**Kick-off: DN100 PTFE-lined wafer butterfly valve**

Chemical and ultrapure-water plants need a quarter-turn valve to shut off or throttle hydrofluoric, hydrochloric and sulphuric acid, caustic, chlorine and pure water. Metal valves corrode or contaminate the water. We plan 2,000 a year at a works cost of 200 euros.

**It must fit**
- EN 1092 DN100 PN10 and ASME class 150, 4 inch flanges: eight M16 bolts on 180 mm or 5/8 inch on 190.5 mm, raised faces 157 mm across, pipe bore from 100 mm.
- Face to face 52 mm (EN 558 series 20), with no separate gaskets.
- Operators to ISO 5211 F07, flat-faced without spigot: four M8 on 70 mm, and an 11 mm parallel square socket that begins 3 mm in, behind a 20 mm mouth, and ends 26 mm in, with corners clear to 15.5 mm. The operator brings the end stops and the lock.

**Targets**
- From -20 to 150 °C, with the full 10 bar up to 140 °C; tight at 11 bar from either side.
- Only fluoropolymer touches the medium, at least 2.5 mm thick wherever the medium stands in normal service.
- Breakaway torque at most 60 N m; the stem withstands 75 N m and cannot be blown out.
- Pressure loss when open at most 0.05 bar at 50 m³/h of water.
- No adjustment of the stem seals between overhauls, two years apart. Wearing parts are changed at the bench with hand tools.
- Operator's mounting face at least 160 mm above the pipe's centre, to clear lagging.
- At most 5.5 kg, so that a fitter can hold it between flanges with one hand.
- Stem earthed to the body; disc position visible with the operator off (EN 593). The outside is hosed down and splashed with acid.

**Our shop**
We make lined valves. We cannot press fluoropolymer powder to shape, so that material reaches us as plain sintered stock or as melt-grade pellets. One fitter builds each valve at a bench.

**Design reasoning**

**What the pressure and the operator do to the valve**

The shut disc closes a seat of 102 mm: π/4 × 102² = 8,170 mm². That is 8.2 kN at 10 bar and 9.0 kN at the 11 bar test, shared by two stems. The operator adds 75 N m through a square whose size is given.

**Decisions**

1. **The disc turns on its own centre line.** An offset disc would rub less, but pressure from one side pushes it off its seat, and the brief wants both directions tight. A centred disc seals alike both ways. The price is that the stems pierce the seat, so each needs its own seals.

2. **Disc and stems are one piece, so the body splits.** The alternative is a one-piece body with a stem pushed through the disc. It would need a drive joint inside the hub, and two openings in the disc's covering where acid could reach metal. With one piece there is no joint. The body divides across the stem at the pipe's centre, and the liner has to be stretched over the stems.

3. **The stem is 17-4PH, aged to H1025.** 75 N m shears the 11 mm square with 75,000 / (0.208 × 11³) = 271 MPa. Annealed 316 yields in shear at roughly 120 MPa, and the socket forbids a larger square. The aged steel yields at about 580 MPa.

4. **The bearings sit close to the disc.** They lie 61.2 to 71.2 mm from the centre, inboard of the seal springs. From the hub's shoulder at 46.4 the lever is 19.8 mm, so the 18 mm journal bends with 4,500 × 19.8 / 570 = 156 MPa at 11 bar. Beyond the springs, at 84 mm, the same sum gives 297 MPa, and the stem would move further in its seals.

5. **Two fluoropolymers, 3 mm thick.** A bare alloy disc is ruled out, and a disc and stem of solid fluoropolymer could not take the square's 271 MPa. The disc gets a skin of PFA, which melts and can be moulded round the core. The liner is PTFE, machined from sintered tube because we cannot press blanks. Its flanges serve as the gaskets.

6. **Rubber behind the seat supplies the sealing force.** PTFE alone creeps and relaxes. The disc's sphere is 102.6 mm against a seat of 102, so the rim pushes the liner out by 0.3 mm into a silicone band. The band's crown is 7.2 mm thick, so this adds 4% of squeeze to the body's 17%. A plain 2 mm band would take 15%, and the torque would swing with every tolerance. A crown of 7.5 mm would be squeezed by 24% in all instead of 21%, and rim pressure and seat friction rise about in step. Friction would then reach 47 N m, and with 11 from bearings and hubs only 2 of the 60 would be left for collars and O-rings. The lower crown costs the hot, aged seat some pressure, 1.4 MPa instead of 1.6, but that still exceeds the 1.1 MPa of the test.

7. **Springs keep the stem seals tight.** A hand-tightened gland fails the two-year demand. Four disc springs in series press a thrust pad with 1.4 kN, and the pad presses the liner onto the disc's spherical hub. Each spring is flattened by 0.45 mm, 1.8 mm in all. Creep of 0.3 mm uses a sixth of that; with one spring it would use two thirds. Behind this first seal, the liner's collar grips the stem's sleeve by 0.3 mm, and an O-ring closes the rest.

8. **The body is a ductile iron channel.** It is never wetted, so iron with epoxy powder serves the cost aim better than stainless. Two rims take the flange load and a 6 mm ring passes it from one to the other. Around the ring lies an open channel, from radius 66 to 85.5. Filling it would add about 170 cm³, or 1.2 kg, and bring the valve to 6.0 kg. The channel also gives room for the body screws.

9. **Bolts pass slots and notches.** Four slotted ears and the rims' notches, 21 mm wide, take both bolt circles. Round holes with the usual 18 mm clearance could serve only one.

10. **A tall neck carries the operator.** Its face stands 179 mm above the centre. A bearing 153 to 168 mm up takes the operator's side thrust. The 18 mm journal cannot pass the 17 mm neck bore, so the stem is trapped. A ball plunger earths the stem, a bushing with two O-rings keeps out wash water, and a groove across the stem's end lies in line with the disc.

**Making 2,000 a year**

- Body halves: sand cast with 1.5° of draft, then milled, bored and powder coated with the fits masked.
- Disc core: investment cast; square milled, stems turned, aged, journals ground.
- Disc skin: moulded over the core; sphere and sleeves turned, so that no parting line seals.
- Liner: turned; the two collars are milled from a band left on the barrel. This wastes material.
- Energizers (the silicone bands): compression moulded.
- Thrust pads and top bushing: turned from bar. The pad's saddle is milled.
- Serial plate: laser cut.
- Bought: disc springs, wrapped bearings, O-rings, circlip, plunger, dowels, M10 screws and nuts, drive rivets.

**Assembly**

1. Soften the liner at 150 °C, pull it over the long stem, draw it about a fifth oval over the short one, and let it cool on the shut disc between two plates.
2. Slide an O-ring onto each sleeve.
3. Press the bearings into the pads and neck, and the dowels into the lower half.
4. Load each half, split upward, with four springs, its pad and its energizer.
5. Lower the lined disc into the upper half, spread sealing compound on the lower half's split, then lower both into it. Both dowels lie behind the middle, so the halves join only one way.
6. Tighten the two M10 screws to 28 N m. Each gives about 28 / (0.2 × 0.01) = 14 kN. Pressure on the liner takes 1.1 × 108 × 52 = 6.2 kN of the 28 kN and the springs 1.4 kN; the rest closes the rubber and clamps the split.
7. Fit the bushing with its rings, the circlip and the plunger. Cycle and pressure test, then rivet on the plate.

**Check against the brief**

- Flanges and length: met. 52 mm; both bolt patterns pass with at least 2.5 mm to spare, and the disc swings clear of a 100 mm pipe bore by 5.8 mm.
- Gaskets: met, liner faces 156 mm across.
- Operator: met, with four 9 mm holes on 70 and 24 mm of stem standing out. The square begins 2 mm above the face, within the socket's 3 mm mouth, and measures 15 mm over its corners.
- Mounting height: met, 179 mm against at least 160.
- Tight at 11 bar, and pressure from -20 to 150 °C: to be tested. Rim pressure is estimated at 4.3 MPa new, and 1.4 MPa hot with an aged energizer. At -20 °C rubber and PTFE shrink and the aged seat presses less; that figure isn't shown and has to be worked out before release.
- Lining: met, 3.0 mm against at least 2.5. Behind the first stem seal the collars are 2.65 mm and the sleeves 1.5 mm.
- Breakaway: to be tested. Seat friction is estimated at 23 to 41 N m; bearings and hubs add about 11, and the gripping collars and O-rings more, so the target may be missed. The upper figures make 52 N m, which leaves 8 for collars and O-rings. Their share must be calculated first; if it is more, the energizer's crown or the collars' grip has to be reduced.
- 75 N m and blow-out: met by calculation, with 271 MPa against 580, and an 18 mm journal under a 17 mm bore.
- Pressure loss: to be tested. About 5,000 mm² stays open, so 50 m³/h flows at 2.8 m/s. Losing that whole velocity head costs 0.04 bar.
- Two years without adjustment: to be tested.
- Bench overhaul: missed for the liner. Two screws open the body and the seals come out with hand tools, but a new liner must be heated to 150 °C and stretched over the stems. We therefore supply the spare as a disc with its liner already fitted in our shop, as it leaves step 1, which costs the plant more than a liner. Whether the buyer accepts that is still to be asked, so this point stays open.
- Mass: met, 4.8 kg against at most 5.5.
- Earthing: provided; resistance to be tested. Position mark: met.
- Hosing and acid splashes: to be tested. Epoxy powder and the weather O-rings keep them off, but the body's split is bare metal. An acid-proof sealing compound closes it and is renewed at each overhaul; which compound has to be chosen by test before release.
- Cost: not costed, so the 200 euros aren't shown; pieces and assembly have yet to be priced. The iron body serves it.

**Trade-offs**

The slots do not centre the valve, so the fitter does it by hand before tightening. Without an operator, only about 3 N m of hub friction and the drag of the stem seals hold the open disc, and flow can turn it. The line must therefore stay without flow until an operator is fitted and locked, and the valve's instructions have to say so.

design.py (build123d, millimetres) builds the pieces and their assembly, and ends with product, the parts list, where each made piece names the folder of its shop programs. Its other words: bodies: what moves as one, the first standing still; joins: how the copies of a body hold; joints: a tree, each at 0 in the pose drawn; holds_by: the pair that keeps a setting, or hand, or load; flexible: thin and springy; order: each copy with the way it comes from, and how far; show: about six seconds of the product at work; stands: false if it is held, hung or bolted down; mounted: what a wall, door or bench holds; part_of: the larger machine; yearly: how many are made in a year; spec: the ratings, loads, sizes and flows of such a product.

FILE: design.py
"""PTFE-lined split-body wafer butterfly valve, DN100 PN10, shut. The pipe runs along y, the stem along z."""
import functools
import math

from build123d import *


# Liner; its faces seal on EN 1092 DN100 raised faces, its length is EN 558 series 20
FACE_R, FACE_Y = 78, 26
BORE_R, MOUTH_ROUND, FACE_ROUND = 48.5, 5, 1
LINING = 3
FLANGE_ROOT = 1.5  # radius at the flanges' roots and on the body's lips
SEAT_R = 51  # the spherical seat
BARREL_R = SEAT_R + LINING
COLLAR_D, COLLAR_Z = 26, 57
# The liner is drawn free: the disc pushes its seat out into the energizers, and the sleeves stretch its collars
SEAT_GRIP, COLLAR_GRIP = 0.6, 0.3  # interference on the diameter

# Disc and stem; the drive enters an ISO 5211 parallel square socket of 11
DISC_R = SEAT_R + SEAT_GRIP / 2  # one sphere for rim and hubs
DISC_T, DISC_FLAT_R = 20, 35
RIM_ROUND, RIM_TIP_R = 3.6, DISC_R + 0.5  # the rim as moulded, before the sphere is turned on it
HUB_R, HUB_Z, HUB_BLEND = 16, 43.5, 2
GATE_D, GATE_H = 20, 0.4  # the pad on which the sprue is faced off
SLEEVE_D, SLEEVE_Z = 21, 60
COLLAR_BORE = SLEEVE_D - COLLAR_GRIP
CORE_R, CORE_EDGE, SHOULDER_Z, SHOULDER_ROUND = 47, 1.6, 46.4, 2
KEY_D, KEY_R, KEYS = 4, 29, 6  # holes that key the skin to the core
STEM_D, STEM_TOP, STEM_CHAMFER = 16, 203, 1
JOURNAL_D, JOURNAL_Z = 18, 71.5  # the upper journal can pass neither springs nor neck, so the stem can't blow out
STEM_R, JOURNAL_R = ((size - 0.03) / 2 for size in (STEM_D, JOURNAL_D))  # ground to f7
SQUARE, SQUARE_L, CORNERS_D = 11, 22, 15
TAPER_L = 1.5  # from the square's corners to the stem: lead-in for the weather ring
MARK_W, MARK_DEEP = 2.5, 1  # groove across the stem's end, in line with the disc (EN 593)
CENTRE_D = 5  # 60 degree centres in both ends

# Body castings
DRAFT, EDGE_ROUND, ROOT_ROUND = 1.5, 1.5, 3
RIM_R, RIM_Y, CHANNEL_Y = 85.5, 22, 14.5
CHANNEL_R = 66
LAND_R, LAND_Y = FACE_R - 1, FACE_Y - LINING - 0.1  # machined land under each liner flange
SERRATIONS, SERRATION_DEEP = (62, 67, 72), 0.5
LIP_R = BARREL_R + 0.2
LEDGE_R, LEDGE_Y = BARREL_R + 1.8, 19.5  # under the energizer's sides
GROOVE_R, GROOVE_Y = BARREL_R + 6, 12.5  # under its crown
# Slots and notches pass eight M16 on 180 (EN 1092 PN10/16) or 5/8 inch on 190.5 (ASME B16.5 class 150)
BOLTS, SLOT_W, SLOT_IN, SLOT_OUT = 8, 21, 89.5, 96
BOLT_ANGLE = 180 / BOLTS
EAR_AT, EAR_R, EAR_T = 93, 20, 7
EAR_X, EAR_Z = EAR_AT * math.sin(math.radians(BOLT_ANGLE)), EAR_AT * math.cos(math.radians(BOLT_ANGLE)) + EAR_R
NECK_W, NECK_Y, NECK_ROUND, BOTTOM_Z = 30, 15.5, 2, 100
POCKET_D, POCKET_Z, POCKET_WALL = 32, 79, 5  # H7, for the thrust pad and its springs
LUG_X, LUG_T, LUG_CROWN = 87, 9, 25
SCREW_X, SCREW_D, SCREW_L, SCREW_HOLE_D = 77.5, 10, 30, 10.5
SPOT_D, SPOT_H = 18, 0.5  # spot-faced seats for head and nut
DOWELS, DOWEL_D, DOWEL_L = ((-64, 17), (64, 17)), 5, 14  # both behind the middle: the halves join one way only
DOWEL_DEEP, DOWEL_HOLE_L, DOWEL_PLAY = 7.5, 8.5, 0.02  # pressed into the lower half, sliding in the upper
SPLIT_BREAK = 0.4  # on the split's edges that pass liner and energizers
# Top flange: the ISO 5211 F07 pattern of four holes of 9 on 70, for operators without a spigot
TOP_Z, TOP_T, TOP_PCD, TOP_HOLE_D = 179, 12, 70, 9
LOBE_R, WAIST_R = 10.5, 20
LOBE_XY = TOP_PCD / 2 * math.sqrt(0.5)
WAIST_AT = LOBE_XY + math.sqrt((LOBE_R + WAIST_R) ** 2 - LOBE_XY**2)

# Energizer, 60 Shore A, as moulded: the body squeezes its sides by 10% and its crown by 17%, the shut disc by 4% more
BAND_Y, BAND_T = LEDGE_Y - 0.5, 2
CROWN_Y, CROWN_FOOT_Y, CROWN_T = 7, 8, 7.2
BAND_SHORT = 0.5  # its ends stop short of the split, and meet as it is squeezed

# Stem seals; each thrust pad carries its bearing, close to the disc and inboard of the springs
SPRINGS, SPRING_OD, SPRING_ID, SPRING_T = 4, 31.5, 16.3, 1.25
SPRING_H = 1.7  # fitted; 2.15 free, so that each stack presses with 1.4 kN
PAD_D, PAD_Z = POCKET_D - 0.05, POCKET_Z - SPRINGS * SPRING_H
PAD_HOLE, PAD_LIP_D, PAD_LIP = SLEEVE_D + 0.4, JOURNAL_D + 0.5, 1  # the lip stops the bearing
PAD_CORD, GLAND = 2, 2.75  # a 45 degree gland squeezes the O-ring by 19% onto both the collar's end and the sleeve
BREAK, EASE = 0.5, 0.2
ENTRY_SLOPE = math.tan(math.radians(30))  # lead-ins for pads, bearings and the top bushing
LEAD_L, MOUTH_L = 1, 3  # the lead-ins of pad and pocket end so far behind the liner
BEARING_WALL, BEARING_L = 1, 10
BEARING_Z = PAD_Z - PAD_LIP - BEARING_L
PAD_INSIDE = [(COLLAR_D / 2 + BREAK, SEAT_R), (COLLAR_D / 2, BARREL_R + LEAD_L),
              *((size / 2, COLLAR_Z + GLAND - (size - SLEEVE_D) / 2) for size in (COLLAR_D, PAD_HOLE)),
              (PAD_HOLE / 2, BEARING_Z - BREAK), *((JOURNAL_D / 2 + BEARING_WALL, BEARING_Z + z) for z in (BREAK, BEARING_L))]

# Neck
NECK_BORE = STEM_D + 1
CLIP_D, CLIP_GROOVE_D, CLIP_GROOVE_W, CLIP_Z = 26, 27.2, 1.3, TOP_Z - 3.3  # DIN 472 26 x 1.2
BUSH_D, BUSH_L = 24, 7  # smaller than the circlip's bore, so that the outer ring passes its groove untouched
BUSH_Z, STEP_Z = CLIP_Z - 0.2 - BUSH_L, CLIP_Z - 0.5
BUSH_OD, BUSH_ID = BUSH_D - 0.1, STEM_D + 0.2  # room for PTFE to swell when hot
WEATHER_CORD, WEATHER_W, WEATHER_DEEP, OUTER_RING_D = 1.5, 2.15, 1.1, 21.5
NECK_BEARING_D, NECK_BEARING_L = STEM_D + 2 * BEARING_WALL, 15
NECK_BEARING_Z = BUSH_Z - 0.5 - NECK_BEARING_L
PLUNGER_D, PLUNGER_PITCH, PLUNGER_L, BALL_D = 3, 0.5, 7, 1.5  # antistatic contact, under the serial plate
PLUNGER_Y = STEM_R + 0.2  # the stem presses the ball in by half its stroke
PLATE_W, PLATE_H, PLATE_T, PLATE_Z = 22, 44, 0.5, 136  # serial plate
PIN_D, PIN_L, PIN_HOLE_L, PLATE_HOLE_D = 2, 4, 5.5, 2.4
PINS = ((-7, -18), (7, 18))  # x and z from the plate's middle

SLOPE = math.tan(math.radians(DRAFT))
UP = (Align.CENTER, Align.CENTER, Align.MIN)
DOWN = (Align.CENTER, Align.CENTER, Align.MAX)


def cast_plate(outline, thickness):
    """A plate that rises from its outline toward -y, with draft and rounded edges."""
    with BuildPart() as plate:
        extrude(outline, thickness, dir=(0, -1, 0))
        draft([f for f in faces() if abs(f.normal_at().Y) < 0.5], Plane.XZ.offset(-outline.center().Y), DRAFT)
        fillet(edges().group_by(Axis.Y)[0], EDGE_ROUND)
    return plate.part


def drafted_slab(low, high):
    """All between two heights at y = 0, closing in by the draft to either side."""
    lean = RIM_R * SLOPE
    with BuildPart() as slab:
        with BuildSketch(Plane.YZ):
            Polygon((0, low), (RIM_R, low + lean), (RIM_R, high - lean), (0, high), (-RIM_R, high - lean), (-RIM_R, low + lean), align=None)
        extrude(amount=2 * RIM_R, both=True)
    return slab.part


@functools.cache
def rim():
    with BuildSketch(Plane.XZ.offset(CHANNEL_Y)) as outline:
        Circle(RIM_R)
        with PolarLocations(SLOT_IN, BOLTS, BOLT_ANGLE):
            Circle(SLOT_W / 2, mode=Mode.SUBTRACT)
        fillet([v for v in vertices() if abs(v.Y) > 1], 2.5)
    with BuildPart() as flange:
        add(cast_plate(outline.sketch, RIM_Y - CHANNEL_Y))
        fillet(edges().group_by(Axis.Y)[-1], EDGE_ROUND / 2)
    return flange.part


def ear_root(wall):
    """The section of the blend on an ear's front face, where it meets a wall at x = wall."""
    with BuildSketch() as blend:
        with Locations((wall + ROOT_ROUND, -EAR_T / 2 - ROOT_ROUND)):
            Rectangle(ROOT_ROUND + 1, ROOT_ROUND + 1, align=(Align.MAX, Align.MIN))
            Circle(ROOT_ROUND + 0.1, mode=Mode.SUBTRACT)
    return blend.sketch


def ears(web_z):
    """The front half of two slotted ears and of the web that ties them to the neck."""
    with BuildSketch(Plane.XZ) as outline:
        Rectangle(2 * EAR_X, web_z, align=(Align.CENTER, Align.MIN))
        with PolarLocations(0, 2, 90 - BOLT_ANGLE, 4 * BOLT_ANGLE):
            SlotCenterPoint((EAR_AT / 2, 0), (EAR_AT, 0), 2 * EAR_R)
            SlotCenterPoint(((SLOT_IN + SLOT_OUT) / 2, 0), (SLOT_OUT, 0), SLOT_W, mode=Mode.SUBTRACT)
        Circle(LIP_R + 5, mode=Mode.SUBTRACT)
        if web_z < EAR_Z:
            fillet([v for v in vertices() if abs(v.Y - web_z) < 0.01], 2 * ROOT_ROUND)
    spread = BOLT_ANGLE + math.degrees(math.asin((EAR_R - ROOT_ROUND) / CHANNEL_R))
    with BuildPart() as pair:
        extrude(Pos(Z=CHANNEL_R) * ear_root(NECK_W / 2 - EAR_T * SLOPE), web_z - CHANNEL_R - NECK_ROUND)
        mirror(about=Plane.YZ)
        add(cast_plate(outline.sketch, EAR_T / 2))
        revolve(Rot(Y=-90 - spread) * ear_root(CHANNEL_R), Axis.Y, 2 * spread)
    return pair.part


def neck(stock):
    """The square neck and its four-lobed flange."""
    edge, under = NECK_W / 2 - NECK_Y * SLOPE, TOP_Z - TOP_T
    blend = LOBE_XY + (WAIST_AT - LOBE_XY) * LOBE_R / (LOBE_R + WAIST_R)
    with BuildPart() as column:
        with BuildSketch(Plane.XY.offset(TOP_Z + stock)):
            Rectangle(2 * blend, 2 * LOBE_XY)
            Rectangle(2 * LOBE_XY, 2 * blend)
            with PolarLocations(WAIST_AT, 4):
                Circle(WAIST_R, mode=Mode.SUBTRACT)
            with PolarLocations(TOP_PCD / 2, 4, 45):
                Circle(LOBE_R)
        extrude(amount=-2 * TOP_T)
        add(drafted_slab(under - LOBE_XY * SLOPE, 2 * TOP_Z), mode=Mode.INTERSECT)
        fillet([e for e in edges() if e.bounding_box().max.Z < under + 1 and e.geom_type != GeomType.LINE], EDGE_ROUND)
        with BuildSketch(Plane.XY.offset(CHANNEL_R)):
            Polygon((edge, -NECK_Y), (NECK_W / 2, 0), (edge, NECK_Y), (-edge, NECK_Y), (-NECK_W / 2, 0), (-edge, -NECK_Y), align=None)
            fillet([v for v in vertices() if abs(v.Y) > 1], NECK_ROUND)
        extrude(amount=TOP_Z - CHANNEL_R)
        fillet([e for e in edges() if abs(e.center().Z - under) < 1 and max(abs(e.center().X), abs(e.center().Y)) < NECK_Y + 1], ROOT_ROUND)
    return column.part


def foot():
    """The lower half's short, blind boss."""
    with BuildSketch(Plane.XZ) as outline:
        Rectangle(NECK_W, BOTTOM_Z, align=(Align.CENTER, Align.MIN))
    with BuildPart() as boss:
        add(cast_plate(outline.sketch, NECK_Y))
        mirror(about=Plane.XZ)
    return boss.part


def body_casting(upper, stock=0):
    """A body half above its split, with stock on the split, the bore, the lands, the screw seats and the top."""
    with BuildPart() as casting:
        add([rim(), ears(EAR_Z if upper else BOTTOM_Z - 1)])
        with BuildSketch():
            Polygon((0, 0), (0, -LAND_Y - stock), (LAND_R - 0.5, -LAND_Y - stock), (LAND_R, -CHANNEL_Y), (CHANNEL_R, -CHANNEL_Y), (CHANNEL_R, 0), align=None)
            fillet(vertices().sort_by_distance((CHANNEL_R, -CHANNEL_Y))[0], ROOT_ROUND)
        revolve(axis=Axis.Y)
        mirror(about=Plane.XZ)
        add(neck(stock) if upper else foot())
        with BuildSketch(Plane.YZ):
            Rectangle(POCKET_D / 2 + POCKET_WALL, POCKET_Z + POCKET_WALL, align=Align.MIN)
            fillet(vertices().sort_by_distance((0, 0))[-1], POCKET_WALL)
        revolve(axis=Axis.Z)
        with BuildSketch():  # screw lugs, crowned between the rims
            SlotOverall(2 * LUG_X, 2 * LUG_CROWN)
            Rectangle(2 * LUG_X + 2, 2 * CHANNEL_Y, mode=Mode.INTERSECT)
        extrude(amount=LUG_T - SPOT_H, both=True)
        with GridLocations(2 * SCREW_X, 0, 2, 1):
            Cylinder(SPOT_D / 2, LUG_T + stock, align=UP)
        with BuildSketch(Plane.XZ):  # blends at the lugs' roots
            Circle(CHANNEL_R - 0.1)
            Rectangle(2 * SCREW_X, 2 * (LUG_T - SPOT_H) - 0.2)
            fillet([v for v in vertices() if abs(v.X) < CHANNEL_R], ROOT_ROUND)
        extrude(amount=NECK_Y, both=True)
        with BuildSketch():
            Polygon((0, -FACE_Y), (LIP_R - stock, -FACE_Y), (LIP_R - stock - FACE_Y * SLOPE, 0), (LIP_R - stock, FACE_Y), (0, FACE_Y), align=None)
        revolve(axis=Axis.Y, mode=Mode.SUBTRACT)
        split(bisect_by=Plane.XY.offset(-stock))
    return casting.part


def body_half(upper):
    """The machining that both halves share."""
    with BuildPart() as half:
        add(body_casting(upper))
        with BuildSketch():
            for r, y in ((LIP_R, FACE_Y), (LEDGE_R, LEDGE_Y), (GROOVE_R, GROOVE_Y)):
                Rectangle(r, 2 * y, align=(Align.MIN, Align.CENTER))
        revolve(axis=Axis.Y, mode=Mode.SUBTRACT)
        fillet([e for e in edges().filter_by(GeomType.CIRCLE) if abs(e.radius - LIP_R) < 0.01 and abs(e.center().Y) > RIM_Y], FLANGE_ROOT)
        chamfer([e for e in edges().group_by(Axis.Z)[0] if abs(e.center().X) < LAND_R - 1], SPLIT_BREAK)
        with BuildSketch():
            with Locations([(r, side * LAND_Y) for r in SERRATIONS for side in (-1, 1)]):
                RegularPolygon(SERRATION_DEEP, 4)
        revolve(axis=Axis.Y, mode=Mode.SUBTRACT)
        Cylinder(POCKET_D / 2, POCKET_Z, align=UP, mode=Mode.SUBTRACT)
        with Locations((0, 0, BARREL_R)):
            Cone(POCKET_D / 2 + MOUTH_L * ENTRY_SLOPE, POCKET_D / 2, MOUTH_L, align=UP, mode=Mode.SUBTRACT)
        with GridLocations(2 * SCREW_X, 0, 2, 1):
            Cylinder(SCREW_HOLE_D / 2, LUG_T, align=UP, mode=Mode.SUBTRACT)
        with Locations(*DOWELS):
            Hole((DOWEL_D + upper * DOWEL_PLAY) / 2, DOWEL_HOLE_L)
    return half.part


def make_upper_body():
    with BuildPart() as body:
        add(body_half(True))
        fillet(faces().sort_by(Axis.Z)[-1].outer_wire().edges(), EDGE_ROUND)
        Hole(NECK_BORE / 2)
        for size, top, floor in ((NECK_BEARING_D, BUSH_Z, NECK_BEARING_Z), (BUSH_D, STEP_Z, BUSH_Z)):
            with Locations((0, 0, top)):
                CounterSinkHole(size / 2, size / 2 + BREAK, top - floor, 60)
        with Locations((0, 0, TOP_Z)):
            Hole(CLIP_D / 2, TOP_Z - STEP_Z)
            with PolarLocations(TOP_PCD / 2, 4, 45):
                Hole(TOP_HOLE_D / 2, 2 * TOP_T)
        with Locations((0, 0, CLIP_Z)):
            Cylinder(CLIP_GROOVE_D / 2, CLIP_GROOVE_W, align=UP, mode=Mode.SUBTRACT)
        with Locations(Location((0, NECK_Y, PLATE_Z), (-90, 0, 0))):
            Hole(PLUNGER_D / 2, NECK_Y)
        with Locations([Location((x, NECK_Y, PLATE_Z + z), (-90, 0, 0)) for x, z in PINS]):
            Hole(PIN_D / 2, PIN_HOLE_L)
    return body.part


def make_lower_body():
    return body_half(False)


def make_liner():
    with BuildPart() as liner:
        Cylinder(COLLAR_D / 2, 2 * COLLAR_Z)
        with BuildSketch():
            Polygon((BORE_R, 0), (BARREL_R, 0), (BARREL_R, FACE_Y - LINING), (FACE_R, FACE_Y - LINING), (FACE_R, FACE_Y), (BORE_R, FACE_Y), align=None)
            fillet(vertices().sort_by_distance((BORE_R, FACE_Y))[0], MOUTH_ROUND)
            fillet(vertices().sort_by_distance((FACE_R, FACE_Y))[0], FACE_ROUND)
            fillet(vertices().sort_by_distance((BARREL_R, FACE_Y - LINING))[0], FLANGE_ROOT)
            mirror(about=Plane.XZ)
        revolve(axis=Axis.Y)
        Sphere(SEAT_R, rotation=(90, 0, 0), mode=Mode.SUBTRACT)
        Hole(COLLAR_BORE / 2)
    return liner.part


def make_energizer():
    with BuildPart() as band:
        with BuildSketch():  # the crown lies behind the disc's rim; the sides back the liner against the line's pressure
            Polygon((BARREL_R, 0), (BARREL_R + CROWN_T, 0), (BARREL_R + CROWN_T, CROWN_Y), (BARREL_R + BAND_T, CROWN_FOOT_Y),
                    (BARREL_R + BAND_T, BAND_Y), (BARREL_R, BAND_Y), align=None)
            mirror(about=Plane.XZ)
        revolve(axis=-Axis.Y, revolution_arc=180)
        split(bisect_by=Plane.XY.offset(BAND_SHORT))
        Hole(POCKET_D / 2)
    return band.part


def core_casting(stock=0):
    """Plate, hubs and stems in one, with stock on the stems and their shoulders."""
    hub_r, shoulder, top = HUB_R - LINING, SHOULDER_Z + stock, STEM_TOP + stock
    with BuildPart() as casting:
        with BuildSketch(Plane.XZ):
            with Locations((0, HUB_Z)):
                SlotCenterPoint((0, HUB_R), (0, 0), 2 * hub_r)
            with Locations((0, shoulder)):
                Rectangle(2 * HUB_R, STEM_TOP, align=(Align.CENTER, Align.MIN), mode=Mode.SUBTRACT)
                Rectangle(2 * (JOURNAL_R + stock), JOURNAL_Z - SHOULDER_Z, align=(Align.CENTER, Align.MIN))
            split(bisect_by=Plane.YZ)
            fillet(vertices().sort_by_distance((JOURNAL_R + stock, shoulder))[0], SHOULDER_ROUND)
            chamfer(vertices().sort_by_distance((JOURNAL_R, JOURNAL_Z))[0], JOURNAL_R - STEM_R)
            mirror(about=Plane.XZ)
            Polygon((0, SLEEVE_Z), (STEM_R + stock, SLEEVE_Z), (STEM_R + stock, top - SQUARE_L - TAPER_L),
                    (CORNERS_D / 2 + stock, top - SQUARE_L), (CORNERS_D / 2 + stock, top), (0, top), align=None)
            chamfer(vertices().sort_by_distance((STEM_R, top))[0], STEM_CHAMFER)
        revolve(axis=Axis.Z)
        with BuildSketch():
            Polygon((0, 0), (CORE_R, 0), (CORE_R, CORE_EDGE / 2), (DISC_FLAT_R - 1, DISC_T / 2 - LINING), (0, DISC_T / 2 - LINING), align=None)
            mirror(about=Plane.XZ)
        revolve(axis=Axis.Y)
        with Locations(Plane.XZ):
            Hole(KEY_D / 2)
            with PolarLocations(KEY_R, KEYS):
                Hole(KEY_D / 2)
    return casting.part


@functools.cache
def make_disc_core():
    with BuildPart() as core:
        add(core_casting())
        with BuildSketch(Plane.XY.offset(STEM_TOP)):
            Circle(STEM_D)
            Rectangle(SQUARE, SQUARE, mode=Mode.SUBTRACT)
        extrude(amount=-SQUARE_L, mode=Mode.SUBTRACT)
        with Locations((0, 0, STEM_TOP)):
            Box(STEM_D, MARK_W, MARK_DEEP, align=DOWN, mode=Mode.SUBTRACT)
        with Locations(Pos(Z=STEM_TOP), Location((0, 0, -JOURNAL_Z), (180, 0, 0))):
            Cone(0, CENTRE_D / 2, CENTRE_D * math.cos(math.radians(30)), align=DOWN, mode=Mode.SUBTRACT)
    return core.part


def disc_outside(stock=0):
    """The covered disc as a solid, with stock on the sphere and the sleeves."""
    with BuildPart() as disc:
        with BuildSketch():
            with BuildLine():
                face = Polyline((RIM_TIP_R, 0), (0, 0), (0, DISC_T / 2), (DISC_FLAT_R, DISC_T / 2))
                edge = CenterArc((RIM_TIP_R - RIM_ROUND, 0), RIM_ROUND, 0, 65)
                Line(face @ 1, edge @ 1)
            make_face()
            mirror(about=Plane.XZ)
        revolve(axis=Axis.Y)
        with BuildSketch(Plane.YZ):
            with GridLocations(0, 2 * SEAT_R, 1, 2):
                SlotCenterToCenter(2 * (SEAT_R - HUB_Z), 2 * HUB_R, rotation=90)
            split(bisect_by=Plane.YZ)
        revolve(axis=Axis.Z)
        fillet(edges(Select.NEW), HUB_BLEND)
        with BuildSketch(Plane.YZ):
            Rectangle(SLEEVE_D + 2 * stock, 2 * SLEEVE_Z)
            chamfer(vertices(), BREAK)  # lead-ins for collars and O-rings
            Circle(DISC_R + stock)
            split(bisect_by=Plane.YZ)
        revolve(axis=Axis.Z, mode=Mode.INTERSECT)
        with Locations(Plane.XZ.offset(DISC_T / 2)):
            Cylinder(GATE_D / 2, GATE_H + stock / 3, align=UP)
    return disc.part


def make_disc_skin():
    with BuildPart() as skin:
        add(disc_outside())
        add(make_disc_core(), mode=Mode.SUBTRACT)
    return skin.part


def make_thrust_pad():
    with BuildPart() as pad:
        with BuildSketch(Plane.XZ):
            Polygon(*PAD_INSIDE, (PAD_LIP_D / 2, PAD_Z - PAD_LIP), (PAD_LIP_D / 2, PAD_Z),
                    (PAD_D / 2 - EASE, PAD_Z), (PAD_D / 2, PAD_Z - PAD_LIP), (PAD_D / 2, SEAT_R), align=None)
        revolve(axis=Axis.Z)
        Cylinder(BARREL_R, 2 * PAD_D, rotation=(90, 0, 0), mode=Mode.SUBTRACT)  # saddle on the liner's back
    return pad.part


def make_top_bushing():
    with BuildPart() as bushing:
        add(ring(BUSH_OD, BUSH_ID, BUSH_L))
        chamfer(edges().group_by(Axis.Z)[0], BREAK)
        with Locations((0, 0, (BUSH_L - WEATHER_W) / 2)):
            Cylinder(BUSH_ID / 2 + WEATHER_DEEP, WEATHER_W, align=UP, mode=Mode.SUBTRACT)
            add(ring(BUSH_D, BUSH_OD - 2 * WEATHER_DEEP, WEATHER_W), mode=Mode.SUBTRACT)
    return bushing.part


def make_serial_plate():
    with BuildPart() as plate:
        with BuildSketch():
            RectangleRounded(PLATE_W, PLATE_H, NECK_ROUND)
            with Locations(*PINS):
                Circle(PLATE_HOLE_D / 2, mode=Mode.SUBTRACT)
        extrude(amount=PLATE_T)
    return plate.part


def ring(outside, inside, length):
    with BuildPart() as tube:
        Cylinder(outside / 2, length, align=UP)
        Hole(inside / 2)
    return tube.part


# Bought parts


def make_o_ring(bore, cord):
    with BuildPart() as seal:
        Torus((bore + cord) / 2, cord / 2)  # free; the glands squeeze the rings by 19 to 23%
    return seal.part


def make_disc_spring():
    """DIN 2093, as fitted, about its middle."""
    edge = SPRING_H / 2
    with BuildPart() as spring:
        with BuildSketch(Plane.XZ):
            Polygon((SPRING_OD / 2, -edge), (SPRING_OD / 2, SPRING_T - edge), (SPRING_ID / 2, edge), (SPRING_ID / 2, edge - SPRING_T), align=None)
        revolve(axis=Axis.Z)
    return spring.part


def make_wrapped_bush(bore, length):
    with BuildPart() as bush:
        Cylinder(bore / 2 + BEARING_WALL, length, align=UP)
        chamfer(edges().filter_by(GeomType.CIRCLE), 0.3)
        Hole(bore / 2)
    return bush.part


def make_bore_circlip():
    """DIN 472 in its groove."""
    back, lug, gap, thickness, eye = 2.8, 4.7, 5.3, 1.2, 2
    with BuildPart() as clip:
        add(ring(CLIP_GROOVE_D, CLIP_GROOVE_D - 2 * lug, thickness))
        Box(gap + 2 * lug, CLIP_D, thickness, align=(Align.CENTER, Align.MIN, Align.MIN), mode=Mode.INTERSECT)
        add(ring(CLIP_GROOVE_D, CLIP_GROOVE_D - 2 * back, thickness))
        Box(gap, CLIP_D, thickness, align=(Align.CENTER, Align.MIN, Align.MIN), mode=Mode.SUBTRACT)
        x = (gap + lug) / 2
        with Locations([(side * x, math.sqrt((CLIP_GROOVE_D - lug) ** 2 / 4 - x**2)) for side in (-1, 1)]):
            Hole(eye / 2)
    return clip.part


def make_antistatic_plunger():
    """A ball plunger's body, its nose at z = 0."""
    with BuildPart() as plunger:
        Cylinder(PLUNGER_D / 2, PLUNGER_L, align=DOWN)
        chamfer(edges().filter_by(GeomType.CIRCLE), EASE)
        Hole(BALL_D / 2, 0.6 * PLUNGER_L)  # the rolled lip that keeps the ball is left out
        with Locations((0, 0, -PLUNGER_L)):
            Box(PLUNGER_D, 0.4, 0.5, align=UP, mode=Mode.SUBTRACT)
    return plunger.part


def make_body_screw():
    with BuildPart() as screw:
        Cylinder(8, SCREW_D, align=UP)
        Cylinder(SCREW_D / 2, SCREW_L, align=DOWN)
        chamfer([edges().sort_by(Axis.Z)[k] for k in (0, -1)], 0.8)
        with BuildSketch(Plane.XY.offset(SCREW_D)):
            RegularPolygon(4, 6, major_radius=False)
        extrude(amount=-5.5, mode=Mode.SUBTRACT)
    return screw.part


def make_body_nut():
    with BuildPart() as nut:
        Cylinder(9.3, 8.4, align=UP)
        chamfer(edges().filter_by(GeomType.CIRCLE), 1)
        with BuildSketch():
            RegularPolygon(8, 6, major_radius=False)
        extrude(amount=8.4, mode=Mode.INTERSECT)
        Hole(SCREW_D / 2)
    return nut.part


def make_dowel():
    with BuildPart() as dowel:
        Cylinder(DOWEL_D / 2, DOWEL_L, align=UP)
        chamfer(edges().filter_by(GeomType.CIRCLE), BREAK)
    return dowel.part


def make_drive_rivet():
    with BuildPart() as rivet:
        Cylinder(1.75, 1.2, align=UP)
        fillet(edges().sort_by(Axis.Z)[-1], 1.1)
        Cylinder(PIN_D / 2, PIN_L, align=DOWN)
    return rivet.part


if __name__ == "__main__":
    centre = Location((0, 0, EAR_Z))
    ends = [centre, centre * Rot(0, 180, 0)]
    energizer, pad, spring, dowel = make_energizer(), make_thrust_pad(), make_disc_spring(), make_dowel()
    pad_ring, bearing = make_o_ring(SLEEVE_D, PAD_CORD), make_wrapped_bush(JOURNAL_D, BEARING_L)
    screw, nut, rivet = make_body_screw(), make_body_nut(), make_drive_rivet()
    stack = [Location((0, 0, PAD_Z + (k + 0.5) * SPRING_H), (180 * k, 0, 0)) for k in range(SPRINGS)]
    assembly = Compound(children=[
        centre * make_upper_body(),  # Upper body-1
        ends[1] * make_lower_body(),  # Lower body-1
        centre * make_liner(),  # Liner-1
        centre * make_disc_core(),  # Disc core-1
        centre * make_disc_skin(),  # Disc skin-1
        *[end * energizer for end in ends],  # Energizer
        *[end * pad for end in ends],  # Thrust pad
        *[end * Pos(Z=COLLAR_Z + 0.4 * PAD_CORD) * pad_ring for end in ends],  # Pad O-ring
        *[end * place * spring for end in ends for place in stack],  # Disc spring
        *[end * Pos(Z=BEARING_Z) * bearing for end in ends],  # Stem bearing
        centre * Pos(Z=NECK_BEARING_Z) * make_wrapped_bush(STEM_D, NECK_BEARING_L),  # Neck bearing-1
        centre * Pos(Z=BUSH_Z) * make_top_bushing(),  # Top bushing-1
        centre * Pos(Z=BUSH_Z + BUSH_L / 2) * make_o_ring(STEM_D, WEATHER_CORD),  # Inner O-ring-1
        centre * Pos(Z=BUSH_Z + BUSH_L / 2) * make_o_ring(OUTER_RING_D, WEATHER_CORD),  # Outer O-ring-1
        centre * Pos(Z=CLIP_Z) * make_bore_circlip(),  # Bore circlip-1
        centre * Location((0, PLUNGER_Y, PLATE_Z), (90, 0, 0)) * make_antistatic_plunger(),  # Antistatic plunger-1
        centre * Pos(0, STEM_R + BALL_D / 2, PLATE_Z) * Sphere(BALL_D / 2),  # Antistatic ball-1
        *[centre * Pos(x, y, -DOWEL_DEEP) * dowel for x, y in DOWELS],  # Dowel
        *[ends[1] * Pos(x, 0, LUG_T) * screw for x in (SCREW_X, -SCREW_X)],  # Body screw
        *[centre * Pos(x, 0, LUG_T) * nut for x in (-SCREW_X, SCREW_X)],  # Body nut
        centre * Location((0, NECK_Y + PLATE_T, PLATE_Z), (90, 0, 0)) * make_serial_plate(),  # Serial plate-1
        *[centre * Location((x, NECK_Y + PLATE_T, PLATE_Z + z), (-90, 0, 0)) * rivet for x, z in PINS],  # Drive rivet
    ])


def put(copies, way, travel):
    """A step of assembly along the stem, from above (1) or below (-1)."""
    return {"put": copies.split(", "), "from": [0, 0, way], "travel": travel}


def loaded_half(n, name, way, *first):
    """A body half, its split upward, takes springs, pad and energizer; the lined disc is then lowered into it."""
    springs = [put(f"Disc spring-{n * SPRINGS - k}", -way, 90) for k in range(SPRINGS)]
    return [{"group": f"pad {n}", "steps": [{"put": [f"Thrust pad-{n}"]}, put(f"Stem bearing-{n}", -way, 30)]},
            {"group": f"half {n}", "steps": [{"put": [name]}, *first, *springs, put(f"@pad {n}", -way, 90), put(f"Energizer-{n}", -way, 90)]},
            put(f"@half {n}", way, 220)]


product = {
    "name": "PTFE-lined wafer butterfly valve DN100 PN10",
    "yearly": 2000,
    "pieces": {
        "Upper body": {"folder": "upper_body", "material": "ductile iron", "finish": "#146cc4 paint"},
        "Lower body": {"folder": "lower_body", "material": "ductile iron", "finish": "#146cc4 paint"},
        "Liner": {"folder": "liner", "material": "PTFE", "finish": "#e4eaee plastic"},
        # Aged to H1025: 75 N m shears the square with 270 MPa, too much for 316; 10 bar bends the journals with 140 MPa
        "Disc core": {"folder": "disc_core", "material": "stainless steel 17-4PH", "finish": "stainless"},
        "Disc skin": {"folder": "disc_skin", "material": "PFA", "finish": "#8f97a5 plastic"},
        "Energizer": {"folder": "energizer", "material": "silicone", "finish": "#c8402a rubber"},
        "Thrust pad": {"folder": "thrust_pad", "material": "stainless steel 316", "finish": "stainless"},
        "Top bushing": {"folder": "top_bushing", "material": "PTFE", "finish": "white plastic"},
        "Serial plate": {"folder": "serial_plate", "material": "stainless steel 316", "finish": "stainless"},
        "Pad O-ring": {"bought": "ORING 21x2", "material": "rubber FKM"},
        "Inner O-ring": {"bought": "ORING 16x1.5", "material": "rubber FKM"},
        "Outer O-ring": {"bought": "ORING 21.5x1.5", "material": "rubber FKM"},
        "Disc spring": {"bought": "Belleville disc spring 31.5 x 16.3 x 1.25, 2.15 free, 1410 N at 1.7 as fitted", "material": "spring steel 51CrV4", "finish": "phosphated, dark grey", "grams": 5.6},
        "Stem bearing": {"bought": "wrapped composite bush 18 x 20 x 10", "material": "mild steel strip with sintered bronze and PTFE lining", "finish": "tin-plated steel", "grams": 4.5},
        "Neck bearing": {"bought": "wrapped composite bush 16 x 18 x 15", "material": "mild steel strip with sintered bronze and PTFE lining", "finish": "tin-plated steel", "grams": 6},
        "Bore circlip": {"bought": "bore circlip DIN 472 26 x 1.2, groove 27.2 x 1.3", "material": "stainless spring steel", "finish": "stainless", "grams": 1.6, "flexible": True},
        "Antistatic plunger": {"bought": "ball plunger M3 x 7, slot, stainless, 1.5 to 3 N", "material": "stainless steel 303", "finish": "stainless", "grams": 0.3,
                               "threads": [{"male": True, "d": PLUNGER_D, "pitch": PLUNGER_PITCH, "from": [0, 0, -PLUNGER_L], "to": [0, 0, 0]}]},
        "Antistatic ball": {"bought": "ball plunger M3 x 7, slot, stainless, 1.5 to 3 N", "material": "hardened stainless steel", "finish": "stainless", "grams": 0.01},
        "Dowel": {"bought": "ISO2338 5x14", "material": "stainless steel A1", "finish": "stainless"},
        "Body screw": {"bought": "ISO4762 M10x30", "material": "stainless steel A2", "finish": "stainless"},
        "Body nut": {"bought": "ISO4032 M10", "material": "stainless steel A4", "finish": "stainless"},
        "Drive rivet": {"bought": "grooved pin 2 x 4, round head, stainless, ISO 8746", "material": "stainless steel A2", "finish": "stainless", "grams": 0.15},
    },
    "bodies": {"body": ["Upper body-1"], "disc": ["Disc core-1", "Disc skin-1"]},
    "joins": [
        ["Disc skin-1", "Disc core-1", "overmould"],
        # The slit bushes come 0.03 to 0.07 over size, the dowels m6 and the pins' ridges 0.15; all are drawn to their holes
        ["Stem bearing-1", "Thrust pad-1", "press"], ["Stem bearing-2", "Thrust pad-2", "press"], ["Neck bearing-1", "Upper body-1", "press"],
        ["Dowel-1", "Lower body-1", "press"], ["Dowel-2", "Lower body-1", "press"],
        ["Drive rivet-1", "Upper body-1", "press"], ["Drive rivet-2", "Upper body-1", "press"],
        ["Bore circlip-1", "Upper body-1", "snap"],
    ],
    # The bare valve has no stops, and the sprung liner holds the open disc with only about 3 N m at the hubs;
    # in service the lever's latch, the gearbox or the actuator stops it at 0 and 90 and holds it against the flow
    "joints": [{"name": "disc", "type": "hinge", "on": "body", "moves": "disc", "at": [0, 0, EAR_Z], "axis": [0, 0, 1], "holds_by": ["Liner-1", "Disc skin-1"]}],
    "order": [
        {"put": ["Disc core-1"]},
        put("Disc skin-1", 1, 290),  # not put on: it is moulded round the core
        # Softened at 150 C, pulled over the long stem, drawn a fifth oval over the short one, and cooled on the shut disc between two plates
        put("Liner-1", 1, 290),
        put("Pad O-ring-1", 1, 150),
        put("Pad O-ring-2", -1, 30),
        *loaded_half(1, "Upper body-1", 1, put("Neck bearing-1", 1, 30)),
        *loaded_half(2, "Lower body-1", -1, put("Dowel-1, Dowel-2", 1, 20)),  # its split is spread with acid-proof sealing compound
        put("Body screw-1, Body screw-2", -1, 40),
        put("Body nut-1, Body nut-2", 1, 30),  # 28 N m, with thread locker
        # The inner ring is folded into its groove and the outer one stretched over
        {"group": "bushing", "steps": [{"put": ["Top bushing-1"]}, put("Inner O-ring-1", -1, 10), put("Outer O-ring-1", -1, 10)]},
        put("@bushing", 1, 45),
        put("Bore circlip-1", 1, 35),
        {"put": ["Antistatic plunger-1", "Antistatic ball-1"], "from": [0, 1, 0], "travel": 30},  # with thread locker
        {"put": ["Serial plate-1"], "from": [0, 1, 0], "travel": 30},
        {"put": ["Drive rivet-1", "Drive rivet-2"], "from": [0, 1, 0], "travel": 30},
    ],
    "show": [{"move": {"disc": 90}, "seconds": 2}, {"move": {"disc": 90}, "seconds": 0.5}, {"move": {"disc": 40}, "seconds": 1.5},
             {"move": {"disc": 40}, "seconds": 0.5}, {"move": {"disc": 0}, "seconds": 1.5}],
    "stands": False,
    "mounted": ["Upper body-1", "Lower body-1"],  # the pipe flanges clamp them through the liner's flanges
    "part_of": "chemical pipe line",
    "spec": {
        "size": [2 * LUG_X, 2 * (LOBE_XY + LOBE_R), EAR_Z + STEM_TOP],
        "mates": [["Upper body-1", "PCD 70", [0, 0, EAR_Z + TOP_Z], [0, 0, 1]],
                  ["Disc core-1", "ISO 5211 square 11", [0, 0, EAR_Z + STEM_TOP], [0, 0, 1]],
                  *[["Liner-1", "EN 1092 DN100 PN10 raised face", [0, side * FACE_Y, EAR_Z], [0, side, 0]] for side in (-1, 1)]],
        "wetted": ["Liner-1", "Disc skin-1"],
        "meets": ["HF", "HCl", "H2SO4", "NaOH", "Cl2", "ultrapure water"],
        "bar": 10,
        "range_c": [-20, 150],  # the full 10 bar only up to about 140 C
        "grams": 4800,
        "flows": [{"of": "acid", "bar": 10, "in": [BORE_R / 2, 2 - FACE_Y, EAR_Z], "out": [BORE_R / 2, FACE_Y - 2, EAR_Z], "open": {"disc": 90}, "shut": {"disc": 0},
                   "bore": 2 * BORE_R}],  # the open disc parts it into two halves, each 38 wide
        "loads": [{"joint": "disc", "newton_metres": 75}, {"in": "Liner-1", "bar": 10},
                  {"on": "Disc core-1", "newtons": 8170, "way": [0, 1, 0], "at": [0, 0, EAR_Z]}],  # 10 bar spread over the shut disc
    },
}
